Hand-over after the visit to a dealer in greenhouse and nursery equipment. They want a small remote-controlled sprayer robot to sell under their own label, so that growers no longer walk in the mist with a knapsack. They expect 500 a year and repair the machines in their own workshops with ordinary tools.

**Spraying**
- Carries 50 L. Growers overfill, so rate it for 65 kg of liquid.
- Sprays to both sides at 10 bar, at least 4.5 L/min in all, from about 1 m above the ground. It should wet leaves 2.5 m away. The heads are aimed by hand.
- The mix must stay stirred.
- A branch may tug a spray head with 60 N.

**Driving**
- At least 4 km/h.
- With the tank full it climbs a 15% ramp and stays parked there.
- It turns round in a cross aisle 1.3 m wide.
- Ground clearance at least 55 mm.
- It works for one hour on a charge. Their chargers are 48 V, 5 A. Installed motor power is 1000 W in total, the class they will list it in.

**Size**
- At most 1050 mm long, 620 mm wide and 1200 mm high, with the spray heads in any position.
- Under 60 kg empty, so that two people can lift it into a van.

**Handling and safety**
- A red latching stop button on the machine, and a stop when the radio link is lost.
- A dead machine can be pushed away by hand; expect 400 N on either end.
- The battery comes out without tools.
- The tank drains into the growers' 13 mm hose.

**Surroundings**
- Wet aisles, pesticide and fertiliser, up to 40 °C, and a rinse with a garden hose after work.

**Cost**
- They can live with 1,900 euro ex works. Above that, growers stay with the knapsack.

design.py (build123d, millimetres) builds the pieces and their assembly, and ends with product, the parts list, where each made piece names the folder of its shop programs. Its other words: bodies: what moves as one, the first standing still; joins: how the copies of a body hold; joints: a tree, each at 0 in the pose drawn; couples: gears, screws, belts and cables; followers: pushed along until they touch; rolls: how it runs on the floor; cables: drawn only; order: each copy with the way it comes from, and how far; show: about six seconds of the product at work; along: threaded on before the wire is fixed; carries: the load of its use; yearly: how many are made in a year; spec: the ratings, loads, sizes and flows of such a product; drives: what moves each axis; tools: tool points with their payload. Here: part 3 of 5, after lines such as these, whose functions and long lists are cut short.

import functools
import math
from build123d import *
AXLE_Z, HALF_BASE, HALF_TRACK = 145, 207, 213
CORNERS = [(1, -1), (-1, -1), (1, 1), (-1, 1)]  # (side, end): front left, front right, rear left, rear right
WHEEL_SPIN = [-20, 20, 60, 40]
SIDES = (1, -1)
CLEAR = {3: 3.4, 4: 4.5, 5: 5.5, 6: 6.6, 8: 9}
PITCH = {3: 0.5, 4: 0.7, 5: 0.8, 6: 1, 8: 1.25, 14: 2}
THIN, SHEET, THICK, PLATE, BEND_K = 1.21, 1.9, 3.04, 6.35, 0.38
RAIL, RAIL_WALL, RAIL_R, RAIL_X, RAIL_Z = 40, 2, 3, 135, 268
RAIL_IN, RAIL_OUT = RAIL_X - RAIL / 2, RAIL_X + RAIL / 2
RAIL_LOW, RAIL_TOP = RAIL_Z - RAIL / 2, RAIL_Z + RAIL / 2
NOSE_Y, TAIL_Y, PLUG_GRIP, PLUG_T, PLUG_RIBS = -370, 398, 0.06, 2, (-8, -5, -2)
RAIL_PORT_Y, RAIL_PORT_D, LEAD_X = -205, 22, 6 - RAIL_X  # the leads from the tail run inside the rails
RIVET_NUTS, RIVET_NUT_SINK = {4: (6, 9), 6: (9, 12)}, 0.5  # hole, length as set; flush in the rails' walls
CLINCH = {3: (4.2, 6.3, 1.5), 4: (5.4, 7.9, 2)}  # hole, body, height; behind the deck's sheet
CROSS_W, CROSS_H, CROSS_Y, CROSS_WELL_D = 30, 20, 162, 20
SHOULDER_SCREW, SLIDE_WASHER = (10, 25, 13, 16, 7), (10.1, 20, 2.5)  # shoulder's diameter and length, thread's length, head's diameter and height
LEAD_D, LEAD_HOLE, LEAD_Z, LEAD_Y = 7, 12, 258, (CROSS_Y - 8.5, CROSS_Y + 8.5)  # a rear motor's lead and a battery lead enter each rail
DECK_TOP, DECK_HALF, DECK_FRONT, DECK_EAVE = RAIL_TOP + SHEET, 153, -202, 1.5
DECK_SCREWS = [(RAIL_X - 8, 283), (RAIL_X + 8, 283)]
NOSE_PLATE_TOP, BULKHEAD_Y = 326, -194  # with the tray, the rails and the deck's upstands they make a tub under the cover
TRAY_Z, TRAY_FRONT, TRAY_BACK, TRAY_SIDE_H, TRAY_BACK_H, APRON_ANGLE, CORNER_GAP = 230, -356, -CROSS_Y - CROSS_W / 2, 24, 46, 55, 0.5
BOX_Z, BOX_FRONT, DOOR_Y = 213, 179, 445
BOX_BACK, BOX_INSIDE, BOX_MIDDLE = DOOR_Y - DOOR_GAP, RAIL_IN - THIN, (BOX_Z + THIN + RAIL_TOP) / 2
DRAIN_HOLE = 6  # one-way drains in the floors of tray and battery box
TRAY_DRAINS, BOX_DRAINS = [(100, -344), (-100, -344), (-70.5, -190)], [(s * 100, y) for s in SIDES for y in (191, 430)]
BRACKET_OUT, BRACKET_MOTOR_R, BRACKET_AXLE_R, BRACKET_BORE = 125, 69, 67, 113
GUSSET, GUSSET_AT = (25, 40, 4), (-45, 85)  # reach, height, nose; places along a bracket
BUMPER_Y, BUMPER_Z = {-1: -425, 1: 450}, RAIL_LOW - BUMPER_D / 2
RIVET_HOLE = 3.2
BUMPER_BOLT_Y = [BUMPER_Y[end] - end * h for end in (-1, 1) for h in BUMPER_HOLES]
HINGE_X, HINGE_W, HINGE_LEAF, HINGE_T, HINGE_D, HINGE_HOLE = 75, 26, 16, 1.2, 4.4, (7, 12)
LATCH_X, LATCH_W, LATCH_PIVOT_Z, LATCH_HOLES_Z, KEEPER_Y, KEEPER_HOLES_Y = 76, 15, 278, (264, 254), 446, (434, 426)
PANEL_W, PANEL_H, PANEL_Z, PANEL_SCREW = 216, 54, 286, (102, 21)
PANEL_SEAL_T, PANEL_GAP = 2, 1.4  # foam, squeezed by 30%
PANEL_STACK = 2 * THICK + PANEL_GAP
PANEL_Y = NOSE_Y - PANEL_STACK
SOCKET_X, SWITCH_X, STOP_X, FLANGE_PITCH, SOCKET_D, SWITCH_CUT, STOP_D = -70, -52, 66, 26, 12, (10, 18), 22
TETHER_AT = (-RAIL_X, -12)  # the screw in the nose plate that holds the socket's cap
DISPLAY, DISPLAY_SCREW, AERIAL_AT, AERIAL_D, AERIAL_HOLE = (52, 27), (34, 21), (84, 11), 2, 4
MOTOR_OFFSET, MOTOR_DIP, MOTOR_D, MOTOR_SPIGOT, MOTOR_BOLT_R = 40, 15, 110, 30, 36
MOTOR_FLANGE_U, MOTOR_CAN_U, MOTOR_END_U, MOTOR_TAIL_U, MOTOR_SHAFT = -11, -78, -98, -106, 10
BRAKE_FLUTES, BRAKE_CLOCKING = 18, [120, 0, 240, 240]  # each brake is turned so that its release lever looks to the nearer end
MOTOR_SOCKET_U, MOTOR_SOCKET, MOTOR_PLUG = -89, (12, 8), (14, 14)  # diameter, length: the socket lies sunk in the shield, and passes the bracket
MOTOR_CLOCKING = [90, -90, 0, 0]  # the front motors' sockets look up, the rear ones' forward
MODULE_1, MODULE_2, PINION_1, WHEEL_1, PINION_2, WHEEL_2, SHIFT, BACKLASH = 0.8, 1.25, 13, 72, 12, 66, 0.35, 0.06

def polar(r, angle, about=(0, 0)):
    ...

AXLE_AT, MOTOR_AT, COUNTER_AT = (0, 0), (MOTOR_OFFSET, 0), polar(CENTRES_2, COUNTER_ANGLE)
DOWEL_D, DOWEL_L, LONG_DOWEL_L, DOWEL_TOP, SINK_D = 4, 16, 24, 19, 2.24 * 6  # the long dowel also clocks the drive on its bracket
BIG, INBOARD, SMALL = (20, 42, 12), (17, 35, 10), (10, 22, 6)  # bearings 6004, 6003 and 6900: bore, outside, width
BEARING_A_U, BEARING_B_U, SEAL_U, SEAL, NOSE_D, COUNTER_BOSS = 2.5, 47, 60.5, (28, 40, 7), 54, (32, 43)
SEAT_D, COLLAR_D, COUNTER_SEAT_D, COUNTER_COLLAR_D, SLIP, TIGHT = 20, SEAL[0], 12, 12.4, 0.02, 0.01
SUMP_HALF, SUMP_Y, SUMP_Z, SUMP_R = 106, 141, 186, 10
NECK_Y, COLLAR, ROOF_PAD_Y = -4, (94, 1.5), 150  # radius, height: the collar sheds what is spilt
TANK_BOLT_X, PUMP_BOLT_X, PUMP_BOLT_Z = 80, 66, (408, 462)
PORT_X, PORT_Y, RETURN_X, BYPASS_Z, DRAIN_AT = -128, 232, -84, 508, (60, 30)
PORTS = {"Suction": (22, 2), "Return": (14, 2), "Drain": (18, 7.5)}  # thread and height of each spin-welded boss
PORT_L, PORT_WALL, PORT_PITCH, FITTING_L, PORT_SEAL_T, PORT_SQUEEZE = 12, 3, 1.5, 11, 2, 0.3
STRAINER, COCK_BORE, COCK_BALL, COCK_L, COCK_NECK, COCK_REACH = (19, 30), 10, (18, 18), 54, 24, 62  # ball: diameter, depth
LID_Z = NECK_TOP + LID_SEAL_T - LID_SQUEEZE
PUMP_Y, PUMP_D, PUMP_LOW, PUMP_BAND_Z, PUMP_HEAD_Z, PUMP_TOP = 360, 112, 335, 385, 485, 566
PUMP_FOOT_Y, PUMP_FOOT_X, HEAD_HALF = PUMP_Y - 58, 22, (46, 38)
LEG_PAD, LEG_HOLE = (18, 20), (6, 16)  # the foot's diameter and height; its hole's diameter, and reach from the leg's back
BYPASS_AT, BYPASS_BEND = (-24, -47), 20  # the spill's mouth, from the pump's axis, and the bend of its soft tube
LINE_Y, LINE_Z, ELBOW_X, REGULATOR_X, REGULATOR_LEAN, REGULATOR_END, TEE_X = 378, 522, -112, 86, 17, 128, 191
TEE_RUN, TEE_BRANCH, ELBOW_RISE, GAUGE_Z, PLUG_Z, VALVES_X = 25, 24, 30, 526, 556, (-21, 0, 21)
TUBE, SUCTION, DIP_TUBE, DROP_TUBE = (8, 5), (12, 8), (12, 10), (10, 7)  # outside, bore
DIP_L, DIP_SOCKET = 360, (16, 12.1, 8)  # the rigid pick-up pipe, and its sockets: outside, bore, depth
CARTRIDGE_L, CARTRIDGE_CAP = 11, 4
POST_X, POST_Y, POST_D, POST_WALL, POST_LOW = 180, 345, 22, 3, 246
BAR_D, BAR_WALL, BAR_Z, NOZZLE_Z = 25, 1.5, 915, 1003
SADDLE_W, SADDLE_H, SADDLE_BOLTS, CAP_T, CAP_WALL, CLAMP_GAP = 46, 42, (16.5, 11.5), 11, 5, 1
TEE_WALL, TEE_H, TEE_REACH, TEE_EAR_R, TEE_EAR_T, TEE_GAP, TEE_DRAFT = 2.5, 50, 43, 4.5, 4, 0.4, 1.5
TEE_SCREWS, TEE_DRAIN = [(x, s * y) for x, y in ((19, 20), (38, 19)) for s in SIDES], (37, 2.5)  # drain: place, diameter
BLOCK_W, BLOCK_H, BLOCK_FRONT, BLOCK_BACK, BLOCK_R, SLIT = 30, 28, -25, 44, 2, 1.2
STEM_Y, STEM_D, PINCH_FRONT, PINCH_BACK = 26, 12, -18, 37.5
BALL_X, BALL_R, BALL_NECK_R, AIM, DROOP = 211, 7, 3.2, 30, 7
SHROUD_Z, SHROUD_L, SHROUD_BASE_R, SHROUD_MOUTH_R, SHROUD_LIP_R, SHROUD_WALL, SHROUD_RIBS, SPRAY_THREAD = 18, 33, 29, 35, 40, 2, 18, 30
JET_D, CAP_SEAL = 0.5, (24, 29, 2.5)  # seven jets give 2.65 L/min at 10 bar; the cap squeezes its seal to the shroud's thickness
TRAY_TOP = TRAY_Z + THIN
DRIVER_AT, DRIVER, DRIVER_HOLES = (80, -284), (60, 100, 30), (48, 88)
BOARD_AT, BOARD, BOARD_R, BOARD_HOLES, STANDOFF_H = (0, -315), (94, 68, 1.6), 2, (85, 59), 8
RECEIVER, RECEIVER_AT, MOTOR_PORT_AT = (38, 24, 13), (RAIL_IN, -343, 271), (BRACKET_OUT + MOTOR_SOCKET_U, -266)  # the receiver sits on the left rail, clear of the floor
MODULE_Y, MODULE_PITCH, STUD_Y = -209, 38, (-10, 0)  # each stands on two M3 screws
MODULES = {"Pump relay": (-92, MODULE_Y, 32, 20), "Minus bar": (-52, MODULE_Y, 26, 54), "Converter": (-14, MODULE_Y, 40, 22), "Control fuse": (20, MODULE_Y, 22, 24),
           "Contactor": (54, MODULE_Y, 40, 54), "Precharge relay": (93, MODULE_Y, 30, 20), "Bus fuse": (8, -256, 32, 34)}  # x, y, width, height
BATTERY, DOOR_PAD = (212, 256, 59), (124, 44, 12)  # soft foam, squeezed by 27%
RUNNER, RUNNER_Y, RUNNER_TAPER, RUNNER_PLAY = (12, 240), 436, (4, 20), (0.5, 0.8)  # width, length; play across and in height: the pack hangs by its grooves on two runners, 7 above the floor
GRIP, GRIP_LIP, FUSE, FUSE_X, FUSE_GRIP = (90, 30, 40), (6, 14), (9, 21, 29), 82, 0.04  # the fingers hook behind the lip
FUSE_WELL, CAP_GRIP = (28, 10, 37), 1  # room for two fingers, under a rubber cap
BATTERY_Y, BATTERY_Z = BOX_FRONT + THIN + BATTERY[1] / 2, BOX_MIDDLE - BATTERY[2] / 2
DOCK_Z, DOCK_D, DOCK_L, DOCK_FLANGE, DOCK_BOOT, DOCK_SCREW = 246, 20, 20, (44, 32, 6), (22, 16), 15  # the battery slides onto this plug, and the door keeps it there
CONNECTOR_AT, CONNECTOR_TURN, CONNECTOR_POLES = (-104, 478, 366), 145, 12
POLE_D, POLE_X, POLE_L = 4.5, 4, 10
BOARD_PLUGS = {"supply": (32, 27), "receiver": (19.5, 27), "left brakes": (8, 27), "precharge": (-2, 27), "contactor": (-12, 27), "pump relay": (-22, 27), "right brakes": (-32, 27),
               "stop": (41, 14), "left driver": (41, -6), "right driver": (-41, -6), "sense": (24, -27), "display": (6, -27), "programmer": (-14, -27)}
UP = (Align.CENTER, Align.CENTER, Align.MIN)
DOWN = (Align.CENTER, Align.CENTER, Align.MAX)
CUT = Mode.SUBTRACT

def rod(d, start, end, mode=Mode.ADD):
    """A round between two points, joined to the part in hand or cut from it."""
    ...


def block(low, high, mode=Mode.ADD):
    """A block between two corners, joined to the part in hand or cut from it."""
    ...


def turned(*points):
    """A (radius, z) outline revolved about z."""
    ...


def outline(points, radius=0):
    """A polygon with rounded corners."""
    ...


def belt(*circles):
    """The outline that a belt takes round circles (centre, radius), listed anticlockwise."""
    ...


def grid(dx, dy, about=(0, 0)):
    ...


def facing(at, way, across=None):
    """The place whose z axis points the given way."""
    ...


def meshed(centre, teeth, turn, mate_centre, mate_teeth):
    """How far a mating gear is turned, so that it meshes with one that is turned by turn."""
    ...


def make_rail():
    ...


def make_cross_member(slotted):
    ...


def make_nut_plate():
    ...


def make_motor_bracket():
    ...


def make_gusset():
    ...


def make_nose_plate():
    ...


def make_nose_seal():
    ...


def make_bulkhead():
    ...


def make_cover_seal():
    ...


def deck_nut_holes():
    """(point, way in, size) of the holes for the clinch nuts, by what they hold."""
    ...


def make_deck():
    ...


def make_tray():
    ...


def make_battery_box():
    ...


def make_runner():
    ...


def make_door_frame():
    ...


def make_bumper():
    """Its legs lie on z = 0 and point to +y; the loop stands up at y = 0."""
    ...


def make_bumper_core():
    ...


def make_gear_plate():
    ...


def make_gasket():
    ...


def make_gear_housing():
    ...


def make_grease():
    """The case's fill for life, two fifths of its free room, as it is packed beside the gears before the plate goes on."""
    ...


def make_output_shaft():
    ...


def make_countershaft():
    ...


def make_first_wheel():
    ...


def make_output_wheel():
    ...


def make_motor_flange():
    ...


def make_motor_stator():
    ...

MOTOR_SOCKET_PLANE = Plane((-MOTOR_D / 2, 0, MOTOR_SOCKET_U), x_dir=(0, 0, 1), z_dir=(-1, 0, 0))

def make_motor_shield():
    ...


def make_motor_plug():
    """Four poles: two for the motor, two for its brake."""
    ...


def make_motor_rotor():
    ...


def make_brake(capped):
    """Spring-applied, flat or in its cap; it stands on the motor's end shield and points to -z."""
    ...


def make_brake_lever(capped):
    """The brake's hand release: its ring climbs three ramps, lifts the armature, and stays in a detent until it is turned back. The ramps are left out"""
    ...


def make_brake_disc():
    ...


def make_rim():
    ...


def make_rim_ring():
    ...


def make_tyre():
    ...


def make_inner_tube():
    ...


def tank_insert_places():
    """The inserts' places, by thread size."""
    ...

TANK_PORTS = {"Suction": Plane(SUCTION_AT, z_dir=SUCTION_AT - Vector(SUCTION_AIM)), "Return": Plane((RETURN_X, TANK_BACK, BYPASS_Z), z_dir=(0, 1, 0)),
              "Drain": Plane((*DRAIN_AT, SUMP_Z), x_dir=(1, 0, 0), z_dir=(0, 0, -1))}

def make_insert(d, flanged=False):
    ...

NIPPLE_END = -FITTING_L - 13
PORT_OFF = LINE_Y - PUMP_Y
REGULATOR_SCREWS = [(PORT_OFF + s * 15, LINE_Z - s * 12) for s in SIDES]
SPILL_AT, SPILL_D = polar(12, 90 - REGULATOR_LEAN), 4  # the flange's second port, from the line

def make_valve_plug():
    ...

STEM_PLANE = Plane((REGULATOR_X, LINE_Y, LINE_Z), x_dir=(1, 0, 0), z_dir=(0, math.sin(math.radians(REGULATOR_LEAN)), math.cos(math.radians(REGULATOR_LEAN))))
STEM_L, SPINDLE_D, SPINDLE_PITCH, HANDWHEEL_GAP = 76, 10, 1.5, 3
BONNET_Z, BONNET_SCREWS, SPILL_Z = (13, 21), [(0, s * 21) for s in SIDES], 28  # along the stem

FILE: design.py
def make_regulator():
    """Along x from its flange; the origin is where the stem leaves the line. The spill leaves the stem by the upper barrel; poppet and spring are left out"""
    start, end = HEAD_HALF[0] - REGULATOR_X, REGULATOR_END - REGULATOR_X
    stem = Plane(origin=(0, 0, 0), x_dir=(1, 0, 0), z_dir=STEM_PLANE.z_dir)
    ears = [(y - PORT_OFF, z - LINE_Z) for y, z in REGULATOR_SCREWS]
    with BuildPart() as regulator:
        with BuildSketch(Plane.YZ.offset(start)):
            for ear in (*ears, SPILL_AT):
                add(belt(((0, 0), 14), (ear, 7)))
            with Locations(*ears):
                Circle(CLEAR[5] / 2, mode=CUT)
        extrude(amount=8)
        rod(20, (start, 0, 0), (end - 18, 0, 0))
        with BuildSketch(Plane.YZ.offset(end)):
            RegularPolygon(10.5, 6, major_radius=False)
        extrude(amount=-22)
        add(turned((0, -18), (8, -18), (12, -13), (12, 16), (9, 20), (9, STEM_L - 9), (0, STEM_L - 9)).moved(stem.location))
        with BuildSketch(stem.offset(BONNET_Z[0])):  # the bonnet's flange
            for screw in BONNET_SCREWS:
                add(belt(((0, 0), 13), (screw, 6.5)))
            with Locations(*BONNET_SCREWS):
                Circle(5 / 2, mode=CUT)
        extrude(amount=BONNET_Z[1] - BONNET_Z[0])
        spill = [Vector(start, *SPILL_AT), Vector(start + 5, *SPILL_AT), stem.z_dir * SPILL_Z]
        rod(11, *spill[1:])
        with BuildSketch(stem.offset(STEM_L)):
            RegularPolygon(11, 6, major_radius=False)
        extrude(amount=-10)
        with Locations(stem.offset(STEM_L)):
            Cylinder(SPINDLE_D / 2, 30, align=DOWN, mode=CUT)
        rod(6, (start, 0, 0), (end, 0, 0), CUT)
        rod(SPILL_D + 1, (0, 0, 0), stem.z_dir * (SPILL_Z + 4), CUT)
        rod(SPILL_D, *spill[1:], CUT)
        rod(SPILL_D + 0.4, spill[0], spill[1] + Vector(2, 0, 0), CUT)
        rod(TUBE[0] + 3, (end - CARTRIDGE_L, 0, 0), (end, 0, 0), CUT)
    return regulator.part


def make_handwheel():
    with BuildPart() as wheel:
        with BuildSketch() as lobes:
            Circle(25)
            with PolarLocations(30, 6):
                Circle(8.5, mode=CUT)
            fillet(lobes.vertices(), 2.5)
        extrude(amount=18)
        chamfer(wheel.edges().group_by(Axis.Z)[-1], 1.5)
        with Locations((0, 0, 18)):
            Cone(8, 11, 4, align=DOWN, mode=CUT)
        Cylinder(SPINDLE_D / 2, 24, align=DOWN)
    return wheel.part


def make_gauge():
    with BuildPart() as gauge:
        add(turned((0, -10), (6.58, -10), (6.58, 0), (0, 0)))  # G1/4
        with BuildSketch():
            RegularPolygon(8, 6, major_radius=False)
        extrude(amount=10)
        add(turned((0, 10), (20, 10), (23, 13), (23, 34), (26, 34), (26, 38), (24.5, 40), (22, 40), (22, 35), (0, 35)))
    return gauge.part


def make_gauge_dial():
    with BuildPart() as dial:
        Cylinder(22, 1, align=UP)
        Hole(1)
        with Locations((0, 0, 1)), PolarLocations(18, 11, -45, 297):
            Box(5, 0.8, 0.6, mode=CUT)
    return dial.part


def make_gauge_needle():
    with BuildPart() as needle:
        with BuildSketch():
            Circle(2.5)
            add(outline([(-7, -1.3), (17, -0.3), (17, 0.3), (-7, 1.3)]))
        extrude(amount=1)
        Cylinder(1, 1, align=DOWN)
    return needle.part


def make_elbow():
    """Screwed into the pump's inlet along +x, its mouth up; the origin is at its knee."""
    reach = -HEAD_HALF[0] - ELBOW_X
    with BuildPart() as elbow:
        Sphere(10)
        rod(18, (0, 0, 0), (reach, 0, 0))
        rod(16, (reach, 0, 0), (reach + 10, 0, 0))
        with BuildSketch(Plane.YZ.offset(reach)):
            RegularPolygon(11, 6, major_radius=False)
        extrude(amount=-9)
        rod(18, (0, 0, 0), (0, 0, ELBOW_RISE))
        rod(22, (0, 0, ELBOW_RISE - 16), (0, 0, ELBOW_RISE))
        rod(8, (-4, 0, 0), (reach + 10, 0, 0), CUT)
        rod(7.6, (0, 0, 0), (0, 0, ELBOW_RISE), CUT)
        rod(SUCTION[0] + 3, (0, 0, ELBOW_RISE - CARTRIDGE_L), (0, 0, ELBOW_RISE), CUT)
    return elbow.part


def make_tee():
    arms = [Vector(0, 0, TEE_RUN), Vector(0, 0, -TEE_RUN), Vector(-TEE_BRANCH, 0, 0)]
    with BuildPart() as tee:
        rod(14, arms[0], arms[1])
        rod(13, (0, 0, 0), arms[2])
        for end in arms:
            rod(17, end - end.normalized() * 13, end)
        rod(6, arms[0], arms[1], CUT)
        rod(5, (0, 0, 0), arms[2], CUT)
        for end in arms:
            rod(TUBE[0] + 3, end - end.normalized() * CARTRIDGE_L, end, CUT)
    return tee.part


def make_cartridge(tube):
    """Push-in cartridge with its release collet; its mouth points to +z."""
    r = tube[0] / 2
    with BuildPart() as cartridge:
        add(turned((r, -CARTRIDGE_L), (r + 1.5, -CARTRIDGE_L), (r + 1.5, 0), (r + 3.5, 0), (r + 3.5, CARTRIDGE_CAP - 1), (r + 2.5, CARTRIDGE_CAP), (r, CARTRIDGE_CAP)))
    return cartridge.part


def arc_pair(a, way_a, b, way_b):
    """Two tangent arcs from a to b."""
    span, lean = b - a, 2 - 2 * way_a.dot(way_b)
    along = span.dot(way_a + way_b)
    joint = (a + b + (way_a - way_b) * (math.sqrt(along**2 + lean * span.dot(span)) - along) / lean) / 2
    first = Edge.make_tangent_arc(a, way_a, joint)
    return [first, Edge.make_tangent_arc(joint, first % 1, b)]


def make_hose(tube, start, way_out, through, end, way_in, straight=CARTRIDGE_L + CARTRIDGE_CAP + 2):
    """Straight in both fittings, and in free arcs between them."""
    p = [start + way_out * straight, *map(Vector, through), end - way_in * straight]
    ways = [way_out, *[((b - a) / (b - a).length**2 + (c - b) / (c - b).length**2).normalized() for a, b, c in zip(p, p[1:], p[2:])], way_in]
    with BuildPart() as hose:
        with BuildLine():
            if through:
                Line(start, p[0])
                add([arc for k in range(len(p) - 1) for arc in arc_pair(p[k], ways[k], p[k + 1], ways[k + 1])])
                Line(p[-1], end)
            else:
                Line(start, end)
        with BuildSketch(Plane(start, z_dir=way_out)):
            Circle(tube[0] / 2)
            Circle(tube[1] / 2, mode=CUT)
        sweep()
    return hose.part


def make_bent_tube(tube, corners, radius):
    with BuildPart() as hose:
        with BuildLine():
            FilletPolyline(*corners, radius=radius)
        with BuildSketch(Plane(corners[0], z_dir=corners[1] - corners[0])):
            Circle(tube[0] / 2)
            Circle(tube[1] / 2, mode=CUT)
        sweep()
    return hose.part


# ================================================================ Mast
def make_tube(d, wall, length):
    with BuildPart() as tube:
        with BuildSketch():
            Circle(d / 2)
            Circle(d / 2 - wall, mode=CUT)
        extrude(amount=length)
    return tube.part


POST_L = NOZZLE_Z + BLOCK_H / 2 - POST_LOW


def saddle_section():
    """The post's axis is at the origin, the rail's face on the -x side."""
    back = RAIL_OUT - POST_X
    with BuildSketch() as section:
        add(outline([(back, -SADDLE_W / 2), (-CLAMP_GAP / 2, -SADDLE_W / 2), (-CLAMP_GAP / 2, SADDLE_W / 2), (back, SADDLE_W / 2)], 1.5))
        Circle(POST_D / 2, mode=CUT)
    return section.sketch.face()


def cap_section():
    with BuildSketch() as section:
        add(outline([(CLAMP_GAP / 2, -SADDLE_W / 2), (CLAMP_GAP / 2 + CAP_T, -SADDLE_W / 2), (CLAMP_GAP / 2 + CAP_T, SADDLE_W / 2), (CLAMP_GAP / 2, SADDLE_W / 2)], 1.5))
        add(outline([(CAP_T, -POST_D / 2 - 1), (POST_D / 2 + CAP_WALL, -6), (POST_D / 2 + CAP_WALL, 6), (CAP_T, POST_D / 2 + 1)]))
        Circle(POST_D / 2, mode=CUT)
    return section.sketch.face()


def make_post_clamp(section):
    with BuildPart() as clamp:
        extrude(section, SADDLE_H / 2, dir=(0, 0, 1), both=True)
        with Locations(Plane.YZ), Locations(*grid(*SADDLE_BOLTS)):
            Hole(CLEAR[5] / 2)
    return clamp.part


def tee_clamp_room():
    """The post along y and the crossbar along +x."""
    with BuildPart() as room:
        rod(POST_D, (0, -TEE_H, 0), (0, TEE_H, 0))
        add(Rot(0, 90, 0) * turned((0, 0), (POST_D / 2 - 1, 0), (BAR_D / 2, POST_D / 2), (BAR_D / 2, 2 * TEE_REACH), (0, 2 * TEE_REACH)))
    return room.part


def make_tee_clamp():
    """One of two like halves; it is split at z = 0."""
    post_r, bar_r = POST_D / 2 + TEE_WALL, BAR_D / 2 + TEE_WALL
    with BuildPart() as half:
        rod(2 * post_r, (0, -TEE_H / 2, 0), (0, TEE_H / 2, 0))
        rod(2 * bar_r, (POST_D / 2 - 0.5, 0, 0), (TEE_REACH, 0, 0))
        add(Rot(0, 90, 0) * turned((0, 0), (post_r - 1, 0), (bar_r, POST_D / 2 - 0.5), (0, POST_D / 2 - 0.5)))
        with BuildSketch(Plane.XY.offset(TEE_GAP)):  # ears
            for x, y in TEE_SCREWS:
                add(belt(((x, y), TEE_EAR_R), ((8, y * 0.8) if x < TEE_REACH / 2 else (x, y / 2), TEE_EAR_R)))
        extrude(amount=TEE_EAR_T, taper=TEE_DRAFT)
        with BuildSketch(Plane.XY.offset(TEE_GAP)):  # drafted ends
            with Locations((-post_r - 5, 0)):
                Rectangle(TEE_REACH + post_r + 4.9, TEE_H - 0.2, align=(Align.MIN, Align.CENTER))
        extrude(amount=bar_r + 1, taper=TEE_DRAFT, mode=Mode.INTERSECT)
        add(tee_clamp_room(), mode=CUT)
        with Locations(*TEE_SCREWS):
            Hole(CLEAR[3] / 2)
        with Locations((TEE_DRAIN[0], 0)):
            Hole(TEE_DRAIN[1] / 2)
    return half.part


def block_outline():
    return outline([(-BLOCK_W / 2, BLOCK_FRONT), (BLOCK_W / 2, BLOCK_FRONT), (BLOCK_W / 2, BLOCK_BACK), (-BLOCK_W / 2, BLOCK_BACK)], BLOCK_R)


PINCH_WELL = (9.5, 5.5)  # counterbore for the pinch screws' heads


def make_nozzle_block():
    """Pinched on the post at its front, and on the nozzle's stem at its back; the right one is the left one turned over."""
    w, h = BLOCK_W / 2, BLOCK_H / 2
    with BuildPart() as part:
        extrude(block_outline(), h, dir=(0, 0, 1), both=True)
        Hole(POST_D / 2)
        rod(STEM_D, (-w, STEM_Y, 0), (w, STEM_Y, 0), CUT)
        block((-SLIT / 2, BLOCK_FRONT, -h), (SLIT / 2, 0, h), CUT)
        block((-w, STEM_Y, -SLIT / 2), (w, BLOCK_BACK, SLIT / 2), CUT)
        for head in (Plane((w, PINCH_FRONT, 0), z_dir=(1, 0, 0)), Plane(origin=(0, PINCH_BACK, h))):
            with Locations(head):
                Hole(5 / 2)
                CounterBoreHole(CLEAR[5] / 2, PINCH_WELL[0] / 2, PINCH_WELL[1], abs(head.origin.dot(head.z_dir)))
    return part.part


def make_nozzle_stem():
    """Along z, with the ball's centre at the origin."""
    face = POST_X + BLOCK_W / 2 - BALL_X
    mouth = AIM + DROOP + math.degrees(math.asin(BALL_NECK_R / BALL_R))
    with BuildPart() as stem:
        add(turned((0, face - BLOCK_W), (STEM_D / 2, face - BLOCK_W), (STEM_D / 2, face + 8), (BALL_R + 2, face + 10), (BALL_R + 2, BALL_R * math.cos(math.radians(mouth))), (0, BALL_R * math.cos(math.radians(mouth)))))
        with BuildSketch(Plane.XY.offset(face)):
            RegularPolygon(8.5, 6, major_radius=False)
        extrude(amount=7)
        Sphere(BALL_R + 0.03, mode=CUT)
        rod(5, (0, 0, face - BLOCK_W), (0, 0, 0), CUT)
        rod(TUBE[0] + 3, (0, 0, face - BLOCK_W), (0, 0, face - BLOCK_W + CARTRIDGE_L), CUT)
    return stem.part


def make_nozzle_body():
    with BuildPart() as body:
        Sphere(BALL_R)
        add(turned((0, 0), (BALL_NECK_R, 0), (BALL_NECK_R, 10), (8, 11), (8, SHROUD_Z - 5), (21, SHROUD_Z - 2), (21, SHROUD_Z), (SPRAY_THREAD / 2, SHROUD_Z), (SPRAY_THREAD / 2, SHROUD_Z + 10), (0, SHROUD_Z + 10)))
        add(turned((0, -BALL_R), (5.5, -BALL_R), (2, -1), (2, SHROUD_Z + 3), (12, SHROUD_Z + 6), (12, SHROUD_Z + 10), (0, SHROUD_Z + 10)), mode=CUT)
    return body.part


def make_spray_cap():
    jets = [(0, 0), *[polar(11, 60 * k) for k in range(6)]]
    with BuildPart() as cap:
        add(turned((SPRAY_THREAD / 2, 0), (21, 0), (21, 12), (19, 14), (18, 12), (0, 12), (0, 10), (SPRAY_THREAD / 2, 10)))
        with Locations(*[(*p, 12) for p in jets]):
            Cone(4.8, 3, 3, align=UP)
        with Locations(*jets):
            Hole(JET_D / 2)
    return cap.part


def shroud_inside():
    """(radius, z) from the floor's hole to the mouth."""
    return [(SPRAY_THREAD / 2 + 0.3, SHROUD_WALL), (SHROUD_BASE_R - SHROUD_WALL, SHROUD_WALL), (SHROUD_MOUTH_R - SHROUD_WALL, SHROUD_L - 4), (SHROUD_LIP_R - 2.5, SHROUD_L)]


def make_shroud():
    inside = shroud_inside()
    with BuildPart() as shroud:
        with BuildSketch(Plane.XZ):
            add(outline(inside + [(SHROUD_LIP_R, SHROUD_L), (SHROUD_LIP_R - 0.05, SHROUD_L - 1.5), (SHROUD_MOUTH_R, SHROUD_L - 5), (SHROUD_BASE_R, 1.5), (SHROUD_BASE_R - 1.5, 0), (SPRAY_THREAD / 2 + 0.2, 0)]))
        revolve(axis=Axis.Z)
        with BuildPart(mode=Mode.PRIVATE) as rib:
            with BuildSketch(Plane.XY.offset(1)):
                with Locations((SHROUD_MOUTH_R - 5, 0)):
                    Rectangle(14, 1.6)
            extrude(amount=SHROUD_L - 5, taper=0.6)
            add(turned((inside[1][0] - 2.5, 1), (inside[1][0] + 0.5, 1), (inside[2][0] + 0.5, inside[2][1] - 1), (inside[2][0] - 0.8, inside[2][1] - 1)), mode=Mode.INTERSECT)
        with PolarLocations(0, SHROUD_RIBS):
            add(rib.part)
    return shroud.part


def make_post_plug():
    r = (POST_D + PLUG_GRIP) / 2 - POST_WALL
    ribs = [p for z in PLUG_RIBS for p in ((r - 1, z - 2), (r, z - 0.6), (r, z), (r - 1, z))]
    with BuildPart() as plug:  # its ribs are drawn as they lie in the tube
        add(turned((0, PLUG_RIBS[0] - 2), *ribs, (r - 1, 0), (POST_D / 2 - 0.2, 0), (POST_D / 2 - 1, 1), (0, 1)))
    return plug.part


# ================================================================ Electrics
def make_board():
    with BuildPart() as board:
        with BuildSketch():
            RectangleRounded(BOARD[0], BOARD[1], BOARD_R)
            with GridLocations(*BOARD_HOLES, 2, 2):
                Circle(3.2 / 2, mode=CUT)
        extrude(amount=BOARD[2])
    return board.part


def make_driver():
    w, length, h = DRIVER
    with BuildPart() as driver:  # heat sink, board, capacitors and terminals
        Box(w, length, 10, align=UP)
        with GridLocations(8, 1, 5, 1):
            Box(4, length, 6, align=UP, mode=CUT)
        block((2 - w / 2, 2 - length / 2, 10), (w / 2 - 2, length / 2 - 2, 13))
        block((3 - w / 2, length / 2 - 16, 13), (w / 2 - 3, length / 2 - 3, h))
        block((-8, 4 - length / 2, 13), (8, 12 - length / 2, 21))
        with Locations((0, 0, 13)), GridLocations(26, 20, 2, 2):
            Cylinder(8, h - 15, align=UP)
        with GridLocations(*DRIVER_HOLES, 2, 2):
            Cylinder(3 / 2, 8, align=UP, mode=CUT)
    return driver.part


def make_module(name):
    w, h = MODULES[name][2:]
    with BuildPart() as module:
        with BuildSketch():
            RectangleRounded(w, MODULE_PITCH + 8, 3)
        extrude(amount=7)
        with BuildSketch():
            RectangleRounded(w, MODULE_PITCH - 6, 4)
        extrude(amount=h - 5)
        with Locations(*[(s * w / 4, y) for s in SIDES for y in STUD_Y]):  # studs under rubber boots
            Cylinder(3, h, align=UP)
        with GridLocations(1, MODULE_PITCH, 1, 2):
            Hole(3 / 2)
    return module.part


def make_receiver():
    with BuildPart() as receiver:
        with BuildSketch():
            RectangleRounded(*RECEIVER[:2], 2)
        extrude(amount=RECEIVER[2])
    return receiver.part


def make_battery():
    w, length, h = BATTERY
    root, top, low = BOX_INSIDE - RUNNER[0] - RUNNER_PLAY[0], (h + THICK) / 2, (h - THICK) / 2 - RUNNER_PLAY[1]
    front, back, dock = -length / 2, length / 2, DOCK_Z - BATTERY_Z
    with BuildPart() as battery:
        Box(w, length, h, align=UP)
        chamfer(battery.edges().filter_by(Axis.Z).group_by(Axis.Y)[0], 6)
        with BuildSketch(*[Plane.YZ.offset(s * w / 2) for s in SIDES]):  # grooves, flared at the front
            add(outline([(front, low - 3), (front + 16, low), (back, low), (back, top), (front + 16, top), (front, top + 3)]))
        extrude(amount=w / 2 - root, both=True, mode=CUT)
        block((-DOCK_SCREW - 5, front, dock - 5), (DOCK_SCREW + 5, front + 4, dock + 5), CUT)
        rod(DOCK_D + 0.6, (0, front, dock), (0, front + DOCK_L, dock), CUT)  # socket
        for s in SIDES:
            rod(POLE_D + SLIP, (s * POLE_X, front, dock), (s * POLE_X, front + DOCK_L + POLE_L, dock), CUT)
        sill = (h - GRIP[2]) / 2
        block((-GRIP[0] / 2, back - GRIP[1], sill), (GRIP[0] / 2, back - GRIP_LIP[0], h - sill), CUT)
        block((-GRIP[0] / 2, back - GRIP[1], sill), (GRIP[0] / 2, back, h - sill - GRIP_LIP[1]), CUT)
        with Locations((FUSE_X, back, h / 2)):  # the fuse's holder
            Box(FUSE_WELL[0], 2 * FUSE_WELL[1], FUSE_WELL[2], mode=CUT)
            Box(FUSE[0] - FUSE_GRIP, 2 * FUSE[1] + 2, FUSE[2], mode=CUT)
    return battery.part


def make_fuse():
    with BuildPart() as fuse:
        Box(*FUSE)
        chamfer(fuse.edges().group_by(Axis.Y)[0], 1)
    return fuse.part


def make_fuse_cap():
    """Its skirt plugs the well round the fuse; y = 0 is the pack's end face."""
    wide, high = FUSE_WELL[0] + CAP_GRIP, FUSE_WELL[2] + CAP_GRIP
    with BuildPart() as cap:
        with BuildSketch(Plane.XZ):
            RectangleRounded(wide + 4, high + 4, 2)
        extrude(amount=-2)
        with BuildSketch(Plane.XZ):
            Rectangle(wide, high)
            Rectangle(wide - 4, high - 4, mode=CUT)
        extrude(amount=6)
    return cap.part


def make_battery_plug():
    """Its flange lies on a seal on the outside of the box, and its two leads are potted in the boot."""
    r = DOCK_D / 2
    with BuildPart() as plug:
        with BuildSketch():
            RectangleRounded(*DOCK_FLANGE[:2], 3)
            with GridLocations(2 * DOCK_SCREW, 1, 2, 1):
                Circle(3 / 2, mode=CUT)
        extrude(amount=-DOCK_FLANGE[2])
        with BuildSketch():
            RectangleRounded(DOCK_BOOT[0], DOCK_D, 3)
        extrude(amount=-DOCK_BOOT[1])
        add(turned((0, 0), (r, 0), (r, DOCK_L - 5), (r - 3, DOCK_L), (0, DOCK_L)))
        for s in SIDES:
            rod(POLE_D, (s * POLE_X, 0, 3 - DOCK_BOOT[1]), (s * POLE_X, 0, DOCK_L), CUT)
    return plug.part


def make_pole():
    r, tip = POLE_D / 2, DOCK_L + POLE_L
    with BuildPart() as pole:
        add(turned((0, 3 - DOCK_BOOT[1]), (r, 3 - DOCK_BOOT[1]), (r, tip - 1.5), (r - 1, tip), (0, tip)))
    return pole.part


def foam_pad_flat(size):
    with BuildSketch() as flat:
        RectangleRounded(*size[:2], 8)
    return flat.sketch.face()


def make_foam_pad(size):
    with BuildPart() as pad:
        extrude(foam_pad_flat(size), size[2], dir=(0, 0, 1))
    return pad.part


def make_display():
    """z = 0 is the nose plate's back; it looks along +z."""
    with BuildPart() as display:
        Box(*DISPLAY, PANEL_STACK + 1, align=UP)
        with Locations((0, 0, PANEL_STACK + 1)):
            Box(DISPLAY[0] - 5, DISPLAY[1] - 5, 0.8, align=DOWN, mode=CUT)
        Box(2 * DISPLAY_SCREW[0] + 7, 2 * DISPLAY_SCREW[1] + 7, 7, align=DOWN)
        Box(56, 30, 16, align=DOWN)
        with Locations(*grid(*DISPLAY_SCREW)):
            Hole(3 / 2)
    return display.part


def panel_flange():
    with BuildSketch() as flange:
        RectangleRounded(15, FLANGE_PITCH + 8, 5)
        with GridLocations(1, FLANGE_PITCH, 1, 2):
            Circle(CLEAR[3] / 2, mode=CUT)
    return flange.sketch


def make_socket():
    with BuildPart() as socket:
        extrude(panel_flange(), 2)
        rod(SOCKET_D, (0, 0, -20), (0, 0, 5))
        rod(8, (0, 0, -8), (0, 0, 5), CUT)
    return socket.part


def make_socket_cap():
    with BuildPart() as cap:
        add(turned((0, -7), (3.5, -7), (4, -6), (4, 5), (6, 5), (6, 15), (3.5, 20), (0, 20)))
    return cap.part


def make_switch():
    with BuildPart() as switch:
        extrude(panel_flange(), 2)
        Box(*SWITCH_CUT, 20, align=DOWN)
        with BuildSketch(Plane.YZ):
            add(outline([(-8, 2), (8, 2), (8, 3), (0, 3.5), (-8, 6)]))
        extrude(amount=4.5, both=True)
    return switch.part


STOP_TRAVEL = 4


def make_stop_switch():
    with BuildPart() as switch:
        add(turned((0, -16), (STOP_D / 2, -16), (STOP_D / 2, 0), (14, 0), (14, 5), (12, 8), (6.1, 8), (6.1, -8), (0, -8)))
        block((-7, -7, -38), (7, 7, -16))
    return switch.part


def make_stop_button():
    low = 8 + STOP_TRAVEL
    with BuildPart() as button:
        add(turned((0, -3), (6, -3), (6, low), (14.5, low), (14.5, low + 7), (13, low + 9.5), (7, low + 11), (0, low + 11.3)))
    return button.part


def make_stop_nut():
    with BuildPart() as nut:
        add(turned((STOP_D / 2, 0), (14.5, 0), (14.5, 6), (STOP_D / 2, 6)))
    return nut.part


def make_connector():
    with BuildPart() as connector:
        with GridLocations(1, CONNECTOR_POLES, 1, 2):
            Box(34, 8, 9)
        Box(26, CONNECTOR_POLES, 10)
    return connector.part


def make_grommet(hole, bore, wall):
    with BuildPart() as grommet:
        add(turned((bore / 2, -2), (hole / 2 + 1.5, -2), (hole / 2 + 1.5, 0), (hole / 2, 0), (hole / 2, wall), (hole / 2 + 0.7, wall), (hole / 2 - 0.5, wall + 2), (bore / 2, wall + 2)))
    return grommet.part


def make_drain_plug():
    """z = 0 is the sheet's underside; its bill opens outward only."""
    r = DRAIN_HOLE / 2
    with BuildPart() as plug:
        add(turned((0.4, -7), (1.2, -7), (r + 1.5, -1), (r + 1.5, 0), (r, 0), (r, THIN), (r + 1, THIN), (r + 1, THIN + 0.6), (r - 1, THIN + 0.6), (r - 1, -2)))
    return plug.part


def make_rail_plug(hole=0):
    inside = RAIL - 2 * RAIL_WALL + PLUG_GRIP
    with BuildPart() as plug:  # its ribs are drawn as they lie in the tube
        with BuildSketch():
            RectangleRounded(RAIL - 0.4, RAIL - 0.4, RAIL_R)
        extrude(amount=PLUG_T)
        with BuildSketch():
            RectangleRounded(inside - 2, inside - 2, 1.5)
        extrude(amount=PLUG_RIBS[0] - 2)
        with BuildSketch(*[Plane.XY.offset(z) for z in PLUG_RIBS]):
            RectangleRounded(inside, inside, 2)
        extrude(amount=-1)
        Box(inside - 5, inside - 5, RAIL, align=DOWN, mode=CUT)
        if hole:
            with Locations((RAIL_X + LEAD_X, 0)):
                Hole(hole / 2)
    return plug.part


def make_gland():
    with BuildPart() as gland:
        add(turned((0, -8), (6, -8), (6, 5.5), (8.4, 5.5), (8.4, 16), (6, 22), (0, 22)))
        with BuildSketch():
            RegularPolygon(7.5, 6, major_radius=False)
        extrude(amount=3.5)
        Hole(3)
    return gland.part


# ================================================================ Door furniture; x runs along each pin
def make_hinge_leaf(fixed):
    """The fixed leaf lies along -y under the box, the other along +z on the door."""
    r, third = HINGE_D / 2, HINGE_W / 6
    with BuildPart() as leaf:
        block((-HINGE_W / 2, -HINGE_LEAF, r - HINGE_T), (HINGE_W / 2, -r - 0.2, r))
        for x0, x1 in ([(-HINGE_W / 2, -third - 0.1), (third + 0.1, HINGE_W / 2)] if fixed else [(-third, third)]):
            rod(HINGE_D, (x0, 0, 0), (x1, 0, 0))
            block((x0, -HINGE_LEAF, r - HINGE_T), (x1, 0, r))
        rod(2 if fixed else 2.1, (-HINGE_W / 2, 0, 0), (HINGE_W / 2, 0, 0), Mode.ADD if fixed else CUT)
        with Locations(*[(s * HINGE_HOLE[0], -HINGE_HOLE[1]) for s in SIDES]):
            Hole(RIVET_HOLE / 2)
        if not fixed:
            mirror(about=Plane((0, 0, 0), z_dir=(0, 1, 1)), mode=Mode.REPLACE)
    return leaf.part


LATCH_STAND, LATCH_T, LATCH_FACE, LEVER_L, CRANK, OVER_CENTRE = 9.5, 1.2, 7, 34, 14, 15  # shut, the bail's pin lies so many degrees past the line from hook to pivot
LATCH_PIVOT_Y, HOOK_H = DOOR_Y + SHEET + LATCH_STAND, 5.6
BAIL_WIRE, BAIL_KNEE, BAIL_DRAW = 2, (4, 15), 0.4  # shut, the bail is sprung by 0.4 and pulls with about 80 N; dead centre adds 0.3
HOOK_AT = Vector(KEEPER_Y - LATCH_PIVOT_Y, DECK_TOP + HOOK_H - LATCH_PIVOT_Z)
PIN_AT = (HOOK_AT.normalized() * -CRANK).rotate(Axis.Z, -OVER_CENTRE)
BAIL_AT, BAIL_HOOK = tuple(PIN_AT)[:2], tuple(HOOK_AT - PIN_AT - (HOOK_AT - PIN_AT).normalized() * BAIL_DRAW)[:2]


def make_latch_base():
    with BuildPart() as base:
        block((-6, -LATCH_STAND, -29), (6, LATCH_T - LATCH_STAND, 4))
        for x in (-6, 6 - LATCH_T):
            block((x, -LATCH_STAND, -3), (x + LATCH_T, 2.5, 3))
        rod(2.5, (-LATCH_W / 2, 0, 0), (LATCH_W / 2, 0, 0))
        for z in LATCH_HOLES_Z:
            rod(RIVET_HOLE, (0, -LATCH_STAND, z - LATCH_PIVOT_Z), (0, 0, z - LATCH_PIVOT_Z), CUT)
    return base.part


def make_latch_lever():
    """A channel, whose sides stop on the door."""
    inside = LATCH_W / 2 - LATCH_T
    with BuildPart() as lever:
        with BuildSketch(Plane.YZ):
            add(outline([(-3, 3), (3, 3), (LATCH_FACE, -3), (LATCH_FACE, -LEVER_L), (LATCH_FACE - 2, -LEVER_L), (-LATCH_STAND, -24), (-LATCH_STAND, -12)], 0.5))
        extrude(amount=LATCH_W / 2, both=True)
        block((-inside, -LATCH_STAND, -LEVER_L), (inside, LATCH_FACE - LATCH_T, 4), CUT)
        block((-inside, -LATCH_STAND, -4), (inside, LATCH_FACE, 4), CUT)
        rod(2.6, (-LATCH_W, 0, 0), (LATCH_W, 0, 0), CUT)
        rod(BAIL_WIRE + 0.1, (-LATCH_W, *BAIL_AT), (LATCH_W, *BAIL_AT), CUT)
    return lever.part


def make_latch_bail():
    """Its knees are its spring."""
    x = LATCH_W / 2 + BAIL_WIRE + 0.7
    half = [(2, 0, 0), (x, 0, 0), (x, *BAIL_KNEE), (x, *BAIL_HOOK)]
    with BuildPart() as bail:
        with BuildLine():
            FilletPolyline(*half, *[(-a, b, c) for a, b, c in half[::-1]], radius=[2.5, 8, 2.5, 2.5, 8, 2.5])
        with BuildSketch(Plane.YZ.offset(half[0][0])):
            Circle(BAIL_WIRE / 2)
        sweep()
    return bail.part

def make_latch_keeper():
    """It stands at the deck's edge; the bail climbs its ramp and lies above the origin."""
    lip, seat, tail = BAIL_WIRE / 2, HOOK_H - BAIL_WIRE / 2, KEEPER_HOLES_Y[1] - KEEPER_Y - 4.5
    with BuildPart() as keeper:
        with BuildSketch(Plane.YZ):
            add(outline([(tail, 0), (lip + LATCH_T, 0), (lip + LATCH_T, seat + 3), (lip - 0.5, seat + 4.8), (lip - 1.3, seat + 4), (lip, seat + 2.6), (lip, seat), (-2, seat), (-8, LATCH_T), (tail, LATCH_T)]))
        extrude(amount=5.5, both=True)
        with Locations(*[(0, y - KEEPER_Y) for y in KEEPER_HOLES_Y]):
            Hole(CLEAR[3] / 2)
    return keeper.part


# ================================================================ Standard parts
def make_screw(standard, d, length):
    key = {3: 2.5, 4: 3, 5: 4, 6: 5, 8: 6}[d]
    shank = [(0, -length), (d / 2 - 0.45, -length), (d / 2, 0.45 - length)]
    if standard == "ISO4762":
        r, top = {3: 5.5, 4: 7, 5: 8.5, 6: 10, 8: 13}[d] / 2, d
        head = [(d / 2, 0), (r, 0), (r, top - 0.4), (r - 0.4, top)]
    elif standard == "ISO7380":
        r, top, key = {3: 5.7, 4: 7.6, 5: 9.5, 6: 10.5}[d] / 2, 0.55 * d, {3: 2, 4: 2.5, 5: 3, 6: 4}[d]
        head = [(d / 2, 0), (r, 0), (r, 0.15 * top), (0.9 * r, 0.4 * top), (0.7 * r, 0.75 * top), (0.41 * r + 0.1, top)]
    else:
        r, top, key = 1.12 * d, 0, key - 1
        head = [(d / 2, d / 2 - r), (r, 0)]
    with BuildPart() as screw:
        add(turned(*shank, *head, (0, top)))
        with BuildSketch(Plane.XY.offset(top)):
            RegularPolygon(key / 2, 6, major_radius=False)
        extrude(amount=-0.35 * d, mode=CUT)
    return screw.part


def make_shoulder_screw():
    d, length, thread_l, head_d, head_h = SHOULDER_SCREW
    with BuildPart() as screw:
        add(turned((0, -length - thread_l), (3.5, -length - thread_l), (4, 0.5 - length - thread_l), (4, -length), (d / 2, -length), (d / 2, 0), (head_d / 2, 0), (head_d / 2, head_h - 0.5),
                   (head_d / 2 - 0.5, head_h), (0, head_h)))
        with BuildSketch(Plane.XY.offset(head_h)):
            RegularPolygon(2.5, 6, major_radius=False)
        extrude(amount=-4, mode=CUT)
    return screw.part


def make_foot():
    (d, high), stem = LEG_PAD, LEG_HOLE[0] / 2
    with BuildPart() as foot:
        add(turned((0, SHEET + 3), (stem - 1, SHEET + 3), (stem + 0.8, SHEET), (stem, SHEET), (stem, 0), (d / 2, 0), (d / 2 - 1.5, -high), (0, -high)))
    return foot.part


def make_lock_nut(d):
    flats, high, top = {3: (5.5, 2.4, 4), 14: (21, 12.8, 17)}[d]
    with BuildPart() as nut:
        with BuildSketch():
            RegularPolygon(flats / 2, 6, major_radius=False)
        extrude(amount=high)
        with Locations((0, 0, high)):
            Cone(0.47 * flats, 0.4 * flats, top - high, align=UP)
        Hole(d / 2)
    return nut.part


def make_thin_nut():
    with BuildPart() as nut:
        with BuildSketch():
            RegularPolygon(9, 6, major_radius=False, rotation=30)
            Circle(12 / 2, mode=CUT)
        extrude(amount=6)
    return nut.part


def make_rivet_nut(d):
    """As set in a rail's wall, with its head flush."""
    r, length = RIVET_NUTS[d][0] / 2, RIVET_NUTS[d][1]
    with BuildPart() as nut:
        add(turned((d / 2, 0), (r + RIVET_NUT_SINK, 0), (r, -RIVET_NUT_SINK), (r, -RAIL_WALL), (r + 1.2, -RAIL_WALL), (r + 1.2, -RAIL_WALL - 1), (r, -RAIL_WALL - 1.5), (r, -length), (d / 2, -length)))
    return nut.part


def make_clinch_nut(d):
    hole, body, high = CLINCH[d]
    with BuildPart() as nut:
        add(turned((d / 2, -0.9), (hole / 2, -0.9), (hole / 2, 0), (body / 2, 0), (body / 2, high), (d / 2, high)))
    return nut.part


def make_ring(bore, outside, high):
    """Washers, standoffs and inner rings."""
    with BuildPart() as ring:
        with BuildSketch():
            Circle(outside / 2)
            Circle(bore / 2, mode=CUT)
        extrude(amount=high)
    return ring.part


INNER_RING_D = {BIG: 27, INBOARD: 22.8, SMALL: 13.8}


def make_outer_ring(size):
    """With its balls and both seals."""
    r, w, seal = size[1] / 2, size[2], INNER_RING_D[size] / 2 + 0.03
    with BuildPart() as ring:
        add(turned((seal, 0.3), (0.84 * r, 0.3), (0.84 * r, 0), (r, 0), (r, w), (0.84 * r, w), (0.84 * r, w - 0.3), (seal, w - 0.3)))
    return ring.part


def make_lip_seal():
    bore, r, w = SEAL[0] / 2, SEAL[1] / 2, SEAL[2]
    with BuildPart() as seal:
        add(turned((r - 1.5, 0), (r, 0), (r, w), (bore + 0.6, w), (bore + 0.6, 3.5), (bore - 0.1, 2), (bore + 1, 1), (bore + 2.5, 1), (bore + 2.5, w - 1.5), (r - 1.5, w - 1.5)))
    return seal.part


def make_circlip(bore, outside, thickness):
    with BuildPart() as clip:
        add(make_ring(bore, outside, thickness))
        Box(outside, 3, 2 * thickness, align=(Align.MAX, Align.CENTER, Align.CENTER), mode=CUT)
    return clip.part


def make_key(key):
    """It lies along z, with its underside on x = 0."""
    with BuildPart() as part:
        with BuildSketch(Plane((0, 0, 0), x_dir=(0, 0, 1), z_dir=(1, 0, 0))):
            SlotOverall(key[1] - 0.1, key[0])
        extrude(amount=key[0])
    return part.part


def make_dowel(length):
    r = DOWEL_D / 2
    with BuildPart() as dowel:
        add(turned((0, 0), (r - 0.4, 0), (r, 0.4), (r, length - 0.4), (r - 0.4, length), (0, length)))
    return dowel.part


def make_rivet(d, grip):
    head = [(0, 0.6 * d), (0.4 * d, 0.52 * d), (0.7 * d, 0.28 * d), (0.875 * d, 0)]
    with BuildPart() as rivet:
        add(turned(*head, (d / 2, 0), (d / 2, -grip), *[(r, -grip - z) for r, z in head[::-1]]))
    return rivet.part


# ================================================================ Where things stand
X, Y, Z = Vector(1, 0, 0), Vector(0, 1, 0), Vector(0, 0, 1)
OVER = Rot(180, 0, 0)
DRIVES = [facing((s * BRACKET_OUT, end * HALF_BASE, AXLE_Z), X * s, (0, *polar(1, -MOTOR_DIP if end > 0 else 180 + MOTOR_DIP))) for s, end in CORNERS]
COUNTER_SPIN = [meshed(AXLE_AT, WHEEL_2, spin, COUNTER_AT, PINION_2) for spin in WHEEL_SPIN]
OUTPUTS = [drive * Rot(0, 0, spin) for drive, spin in zip(DRIVES, WHEEL_SPIN)]
COUNTERS = [drive * Pos(*COUNTER_AT) * Rot(0, 0, spin) for drive, spin in zip(DRIVES, COUNTER_SPIN)]
MOTORS = [drive * Pos(*MOTOR_AT) for drive in DRIVES]
CANS = [motor * Rot(0, 0, clocking) for motor, clocking in zip(MOTORS, MOTOR_CLOCKING)]
BRAKES = [can * Pos(0, 0, MOTOR_END_U) * Rot(0, 0, clocking) for can, clocking in zip(CANS, BRAKE_CLOCKING)]
MOTOR_PLUGS = [Plane(can * MOTOR_SOCKET_PLANE.location) for can in CANS]
ROTORS = [motor * Rot(0, 0, meshed(COUNTER_AT, WHEEL_1, spin, MOTOR_AT, PINION_1)) for motor, spin in zip(MOTORS, COUNTER_SPIN)]
WHEELS = [output * Pos(0, 0, HALF_TRACK - BRACKET_OUT) for output in OUTPUTS]
BUMPERS = [Pos(0, BUMPER_Y[end], BUMPER_Z) * Rot(0, 0, 90 + 90 * end) for end in (-1, 1)]
PANEL = facing((0, PANEL_Y, PANEL_Z), -Y, X)  # its front face
DOOR = facing((0, DOOR_Y + SHEET, 0), -Y, X)
LID = Pos(0, NECK_Y, LID_Z)
PUMP = Pos(0, PUMP_Y, 0)
GAUGE = facing((0, PUMP_Y + HEAD_HALF[1] + 10, GAUGE_Z), Y, -X)
TEE = Pos(TEE_X, LINE_Y, LINE_Z)
BLOCKS = [Pos(s * POST_X, POST_Y, NOZZLE_Z) * Rot(0, 90 - 90 * s, 0) for s in SIDES]
BALLS = [facing((s * BALL_X, POST_Y + STEM_Y, NOZZLE_Z), X * s, Y) for s in SIDES]
NOZZLES = [ball * Rot(s * DROOP, 0, 0) for ball, s in zip(BALLS, SIDES)]
TEE_HALVES = [facing((s * POST_X, POST_Y, BAR_Z), Y * k, X * -s) for s in SIDES for k in SIDES]
DOCK = facing((0, BOX_FRONT - PANEL_GAP, DOCK_Z), Y, X)
TETHER = PANEL * Pos(*TETHER_AT, THICK - PANEL_STACK)
FITTINGS = {name: plane.offset(PORTS[name][1] + PORT_SEAL_T - PORT_SQUEEZE) for name, plane in TANK_PORTS.items()}  # each seal lies on its boss, under the fitting's flange
COCK = FITTINGS["Drain"].offset(COCK_BALL[1])
BOARD_Z = TRAY_Z + STANDOFF_H
REAR_BOLTS, FRONT_BOLTS = ([(s * TANK_BOLT_X, end * CROSS_Y) for s in SIDES] for end in SIDES)

# Push-in mouths, each looking out of its fitting
MOUTHS = {"regulator": Plane((REGULATOR_END, LINE_Y, LINE_Z), z_dir=X), "tee in": Plane((TEE_X - TEE_BRANCH, LINE_Y, LINE_Z), z_dir=-X),
          "tee up": Plane((TEE_X, LINE_Y, LINE_Z + TEE_RUN), z_dir=Z), "tee down": Plane((TEE_X, LINE_Y, LINE_Z - TEE_RUN), z_dir=-Z),
          "left stem": Plane((POST_X - BLOCK_W / 2, POST_Y + STEM_Y, NOZZLE_Z), z_dir=-X), "right stem": Plane((BLOCK_W / 2 - POST_X, POST_Y + STEM_Y, NOZZLE_Z), z_dir=X),
          "bypass": Plane((BYPASS_AT[0], PUMP_Y + BYPASS_AT[1], BYPASS_Z), z_dir=-X), "return": FITTINGS["Return"].offset(CARTRIDGE_L + 3)}
WIDE_MOUTHS = {"elbow": Plane((ELBOW_X, LINE_Y, LINE_Z + ELBOW_RISE), z_dir=Z), "tank": FITTINGS["Suction"].offset(CARTRIDGE_L + 3)}
BYPASS_WAY = [MOUTHS["bypass"].offset(-CARTRIDGE_L).origin, Vector(RETURN_X, PUMP_Y + BYPASS_AT[1], BYPASS_Z), MOUTHS["return"].offset(-CARTRIDGE_L).origin]
PICK_UP_AT = FITTINGS["Suction"].offset(NIPPLE_END + DIP_SOCKET[2] - DIP_L)
STRAINER_AT = PICK_UP_AT.offset(-STRAINER[1])
JET_AT = Plane((45, 70, SUMP_Z + 22), z_dir=(0, -2, -1))  # the spill stirs the sump


def hose_between(tube, a, b, through=()):
    return make_hose(tube, a.offset(-CARTRIDGE_L).origin, a.z_dir, through, b.offset(-CARTRIDGE_L).origin, -b.z_dir)


def tube_in_tank(tube, port, through, end):
    spigot = FITTINGS[port].offset(-FITTING_L - 1)
    return make_hose(tube, spigot.origin, -spigot.z_dir, through, end.origin, end.z_dir)


def cable(d, *corners, colour="black", sweep=4):
    """Straight from corner to corner; each bend begins that many diameters before its corner, if there is room."""
    p = [Vector(corner) for corner in corners]
    ways = [(b - a).normalized() for a, b in zip(p, p[1:])]
    room = [(b - a).length * (0.9 if k in (0, len(ways) - 1) else 0.48) for k, (a, b) in enumerate(zip(p, p[1:]))]
    stations = [(p[0], ways[0])]
    for k in range(1, len(ways)):
        reach = min(sweep * d, room[k - 1], room[k])
        stations += [(p[k] - ways[k - 1] * reach, ways[k - 1]), (p[k] + ways[k] * reach, ways[k])]
    return {"d": d, "finish": f"{colour} rubber", "through": [["frame", list(at), list(way)] for at, way in stations + [(p[-1], ways[-1])]]}


def over(top, a, b):
    """Corners from one upright terminal over to another."""
    return [a, (a[0], a[1], top), (b[0], b[1], top), b]


def through_rail(s, lane, enters_y, dy, dz):
    """Corners from a rail's hole under the rear cross member, along a lane inside it, to its port in the bay; dy and dz: the place in the port."""
    x, z = s * (RAIL_X + lane), RAIL_Z + dz
    return [(s * (RAIL_X + max(lane, 5)), enters_y, LEAD_Z), (x, SUMP_Y - 60, LEAD_Z), (x, -SUMP_Y, z), (x, RAIL_PORT_Y + dy, z)]


def stud(name, s, row):
    """row: 0 toward the nose, 1 toward the tail."""
    x, y, w, h = MODULES[name]
    return (x + s * w / 4, y + STUD_Y[row], TRAY_TOP + h)


def clamp(name, s, dy, dz):
    """A heavy terminal in a module's side, in line with a place in the rail's port."""
    return (MODULES[name][0] + s * MODULES[name][2] / 2, RAIL_PORT_Y + dy, RAIL_Z + dz)


def terminal(s, offset):
    return (s * (DRIVER_AT[0] + offset), DRIVER_AT[1] + DRIVER[1] / 2 - 9.5, TRAY_TOP + DRIVER[2])


def terminal_mouth(s, offset):
    return (s * (DRIVER_AT[0] + offset), DRIVER_AT[1] + DRIVER[1] / 2 - 3, TRAY_TOP + DRIVER[2] - 5)


def on_receiver(dy):
    return (RECEIVER_AT[0] - RECEIVER[2] / 2, RECEIVER_AT[1] + dy, RECEIVER_AT[2] + RECEIVER[1] / 2)


def from_plug(k, reach):
    return [MOTOR_PLUGS[k].offset(MOTOR_PLUG[1] + more).origin for more in (0, reach)]


def behind_panel(x, z, depth):
    return [(x, PANEL_Y + depth + more, PANEL_Z + z) for more in (0, 14)]


def header(name):
    return (BOARD_AT[0] + BOARD_PLUGS[name][0], BOARD_AT[1] + BOARD_PLUGS[name][1], BOARD_Z + BOARD[2])


def copies(name, count, first=1):
    return [f"{name}-{k}" for k in range(first, first + count)]


def of(k, name, each=1):
    """The copies of a piece that belong to the k-th of several like groups."""
    return copies(name, each, k * each + 1)


def put(names, way, travel):
    return {"put": [names] if isinstance(names, str) else names, "from": list(Vector(way)), "travel": travel}


def laid(name, how="threaded"):
    """A hose is bent by hand and pushed into its fittings, a circlip is sprung into its groove with pliers"""
    return {"put": [name], "in_place": how}


def thread(male, d, start, end, pitch=None):
    return {"male": male, "d": d, "pitch": pitch or PITCH[d], "from": list(start), "to": list(end)}


if __name__ == "__main__":
    rail, bracket, gusset, runner, drain_plug, grease = make_rail(), make_motor_bracket(), make_gusset(), make_runner(), make_drain_plug(), make_grease()
    bumper, bumper_core = make_bumper(), make_bumper_core()
    gear_plate, gasket, housing, output_shaft, countershaft = make_gear_plate(), make_gasket(), make_gear_housing(), make_output_shaft(), make_countershaft()
    first_wheel, output_wheel, lip_seal, dowel = make_first_wheel(), make_output_wheel(), make_lip_seal(), functools.cache(make_dowel)
    flange, stator, shield, rotor, brake, brake_disc = make_motor_flange(), make_motor_stator(), make_motor_shield(), make_motor_rotor(), functools.cache(make_brake), make_brake_disc()
    rim, rim_ring, tyre, inner_tube = make_rim(), make_rim_ring(), make_tyre(), make_inner_tube()
    post, saddle, cap, tee_clamp, nozzle_block = make_tube(POST_D, POST_WALL, POST_L), make_post_clamp(saddle_section()), make_post_clamp(cap_section()), make_tee_clamp(), make_nozzle_block()
    shroud, motor_plug, brake_lever, shoulder_screw = make_shroud(), make_motor_plug(), functools.cache(make_brake_lever), make_shoulder_screw()
    screw, nut, ring, key, circlip, outer_ring, grommet = (functools.cache(f) for f in (make_screw, make_lock_nut, make_ring, make_key, make_circlip, make_outer_ring, make_grommet))
    cartridge, hinge_leaf, rivet, insert, rivet_nut, clinch_nut = (functools.cache(f) for f in (make_cartridge, make_hinge_leaf, make_rivet, make_insert, make_rivet_nut, make_clinch_nut))
    driver, valve_plug, nut_plate, post_plug = make_driver(), make_valve_plug(), make_nut_plate(), make_post_plug()
    inserts, deck_nuts = tank_insert_places(), deck_nut_holes()
    assembly = Compound(children=[
        *[Pos(s * RAIL_X, 0, RAIL_Z) * Rot(0, 90 - 90 * s, 0) * rail for s in SIDES],  # Rail
        *[facing((s * (RAIL_OUT - RAIL_WALL), POST_Y, RAIL_Z), X * -s, Y) * nut_plate for s in SIDES],  # Nut plate
        Pos(0, -CROSS_Y, RAIL_TOP - CROSS_H / 2) * make_cross_member(True),  # Slotted member-1
        Pos(0, CROSS_Y, RAIL_TOP - CROSS_H / 2) * make_cross_member(False),  # Cross member-1
        *[facing((s * (BRACKET_OUT - PLATE / 2) - end * PLATE / 2, end * HALF_BASE, AXLE_Z), X * end, Y * end) * bracket for s, end in CORNERS],  # Motor bracket
        *[facing((s * BRACKET_OUT, end * (HALF_BASE + at) + s * THICK / 2, RAIL_LOW), Y * -s, X * s) * gusset for s, end in CORNERS for at in GUSSET_AT],  # Gusset
        PANEL * Pos(0, 0, -PANEL_STACK) * make_nose_plate(),  # Nose plate-1
        *[PANEL * Pos(*p, -PANEL_STACK) * OVER * clinch_nut(4) for p in grid(*PANEL_SCREW)],  # Panel nut
        PANEL * Pos(0, 0, THICK - PANEL_STACK) * make_nose_seal(),  # Nose seal-1
        TETHER * screw("ISO7380", 4, 6),  # Tether screw-1
        Pos(0, 0, TRAY_Z) * make_tray(),  # Tray-1
        Pos(0, 0, BOX_Z) * make_battery_box(),  # Battery box-1
        *[Pos(s * BOX_INSIDE, RUNNER_Y, BOX_MIDDLE - s * THICK / 2) * Rot(0, 90 - 90 * s, 0) * runner for s in SIDES],  # Runner
        facing((0, BOX_BACK, BOX_MIDDLE), -Y, X) * make_door_frame(),  # Door frame-1
        *[Pos(*p, z) * drain_plug for z, places in ((TRAY_Z, TRAY_DRAINS), (BOX_Z, BOX_DRAINS)) for p in places],  # Drain plug
        Pos(0, 0, RAIL_TOP) * make_deck(),  # Deck-1
        facing((0, BULKHEAD_Y + SHEET, 0), -Y, X) * make_bulkhead(),  # Bulkhead-1
        facing((0, BULKHEAD_Y, 0), -Y, X) * make_cover_seal(),  # Cover seal-1
        *[facing((s * RAIL_X, y, RAIL_Z + up * RAIL / 2), Z * up) * rivet_nut(6) for up in SIDES for y in BUMPER_BOLT_Y for s in SIDES],  # Rail nut
        *[Pos(s * x, y, RAIL_TOP) * rivet_nut(4) for s in SIDES for x, y in DECK_SCREWS],  # Small rail nut
        *[facing(at + way * SHEET + Z * RAIL_TOP, way) * clinch_nut(d) for at, way, d in deck_nuts["cover"]],  # Cover nut
        *[facing(at + way * SHEET + Z * RAIL_TOP, way) * clinch_nut(d) for at, way, d in deck_nuts["keepers"]],  # Keeper nut
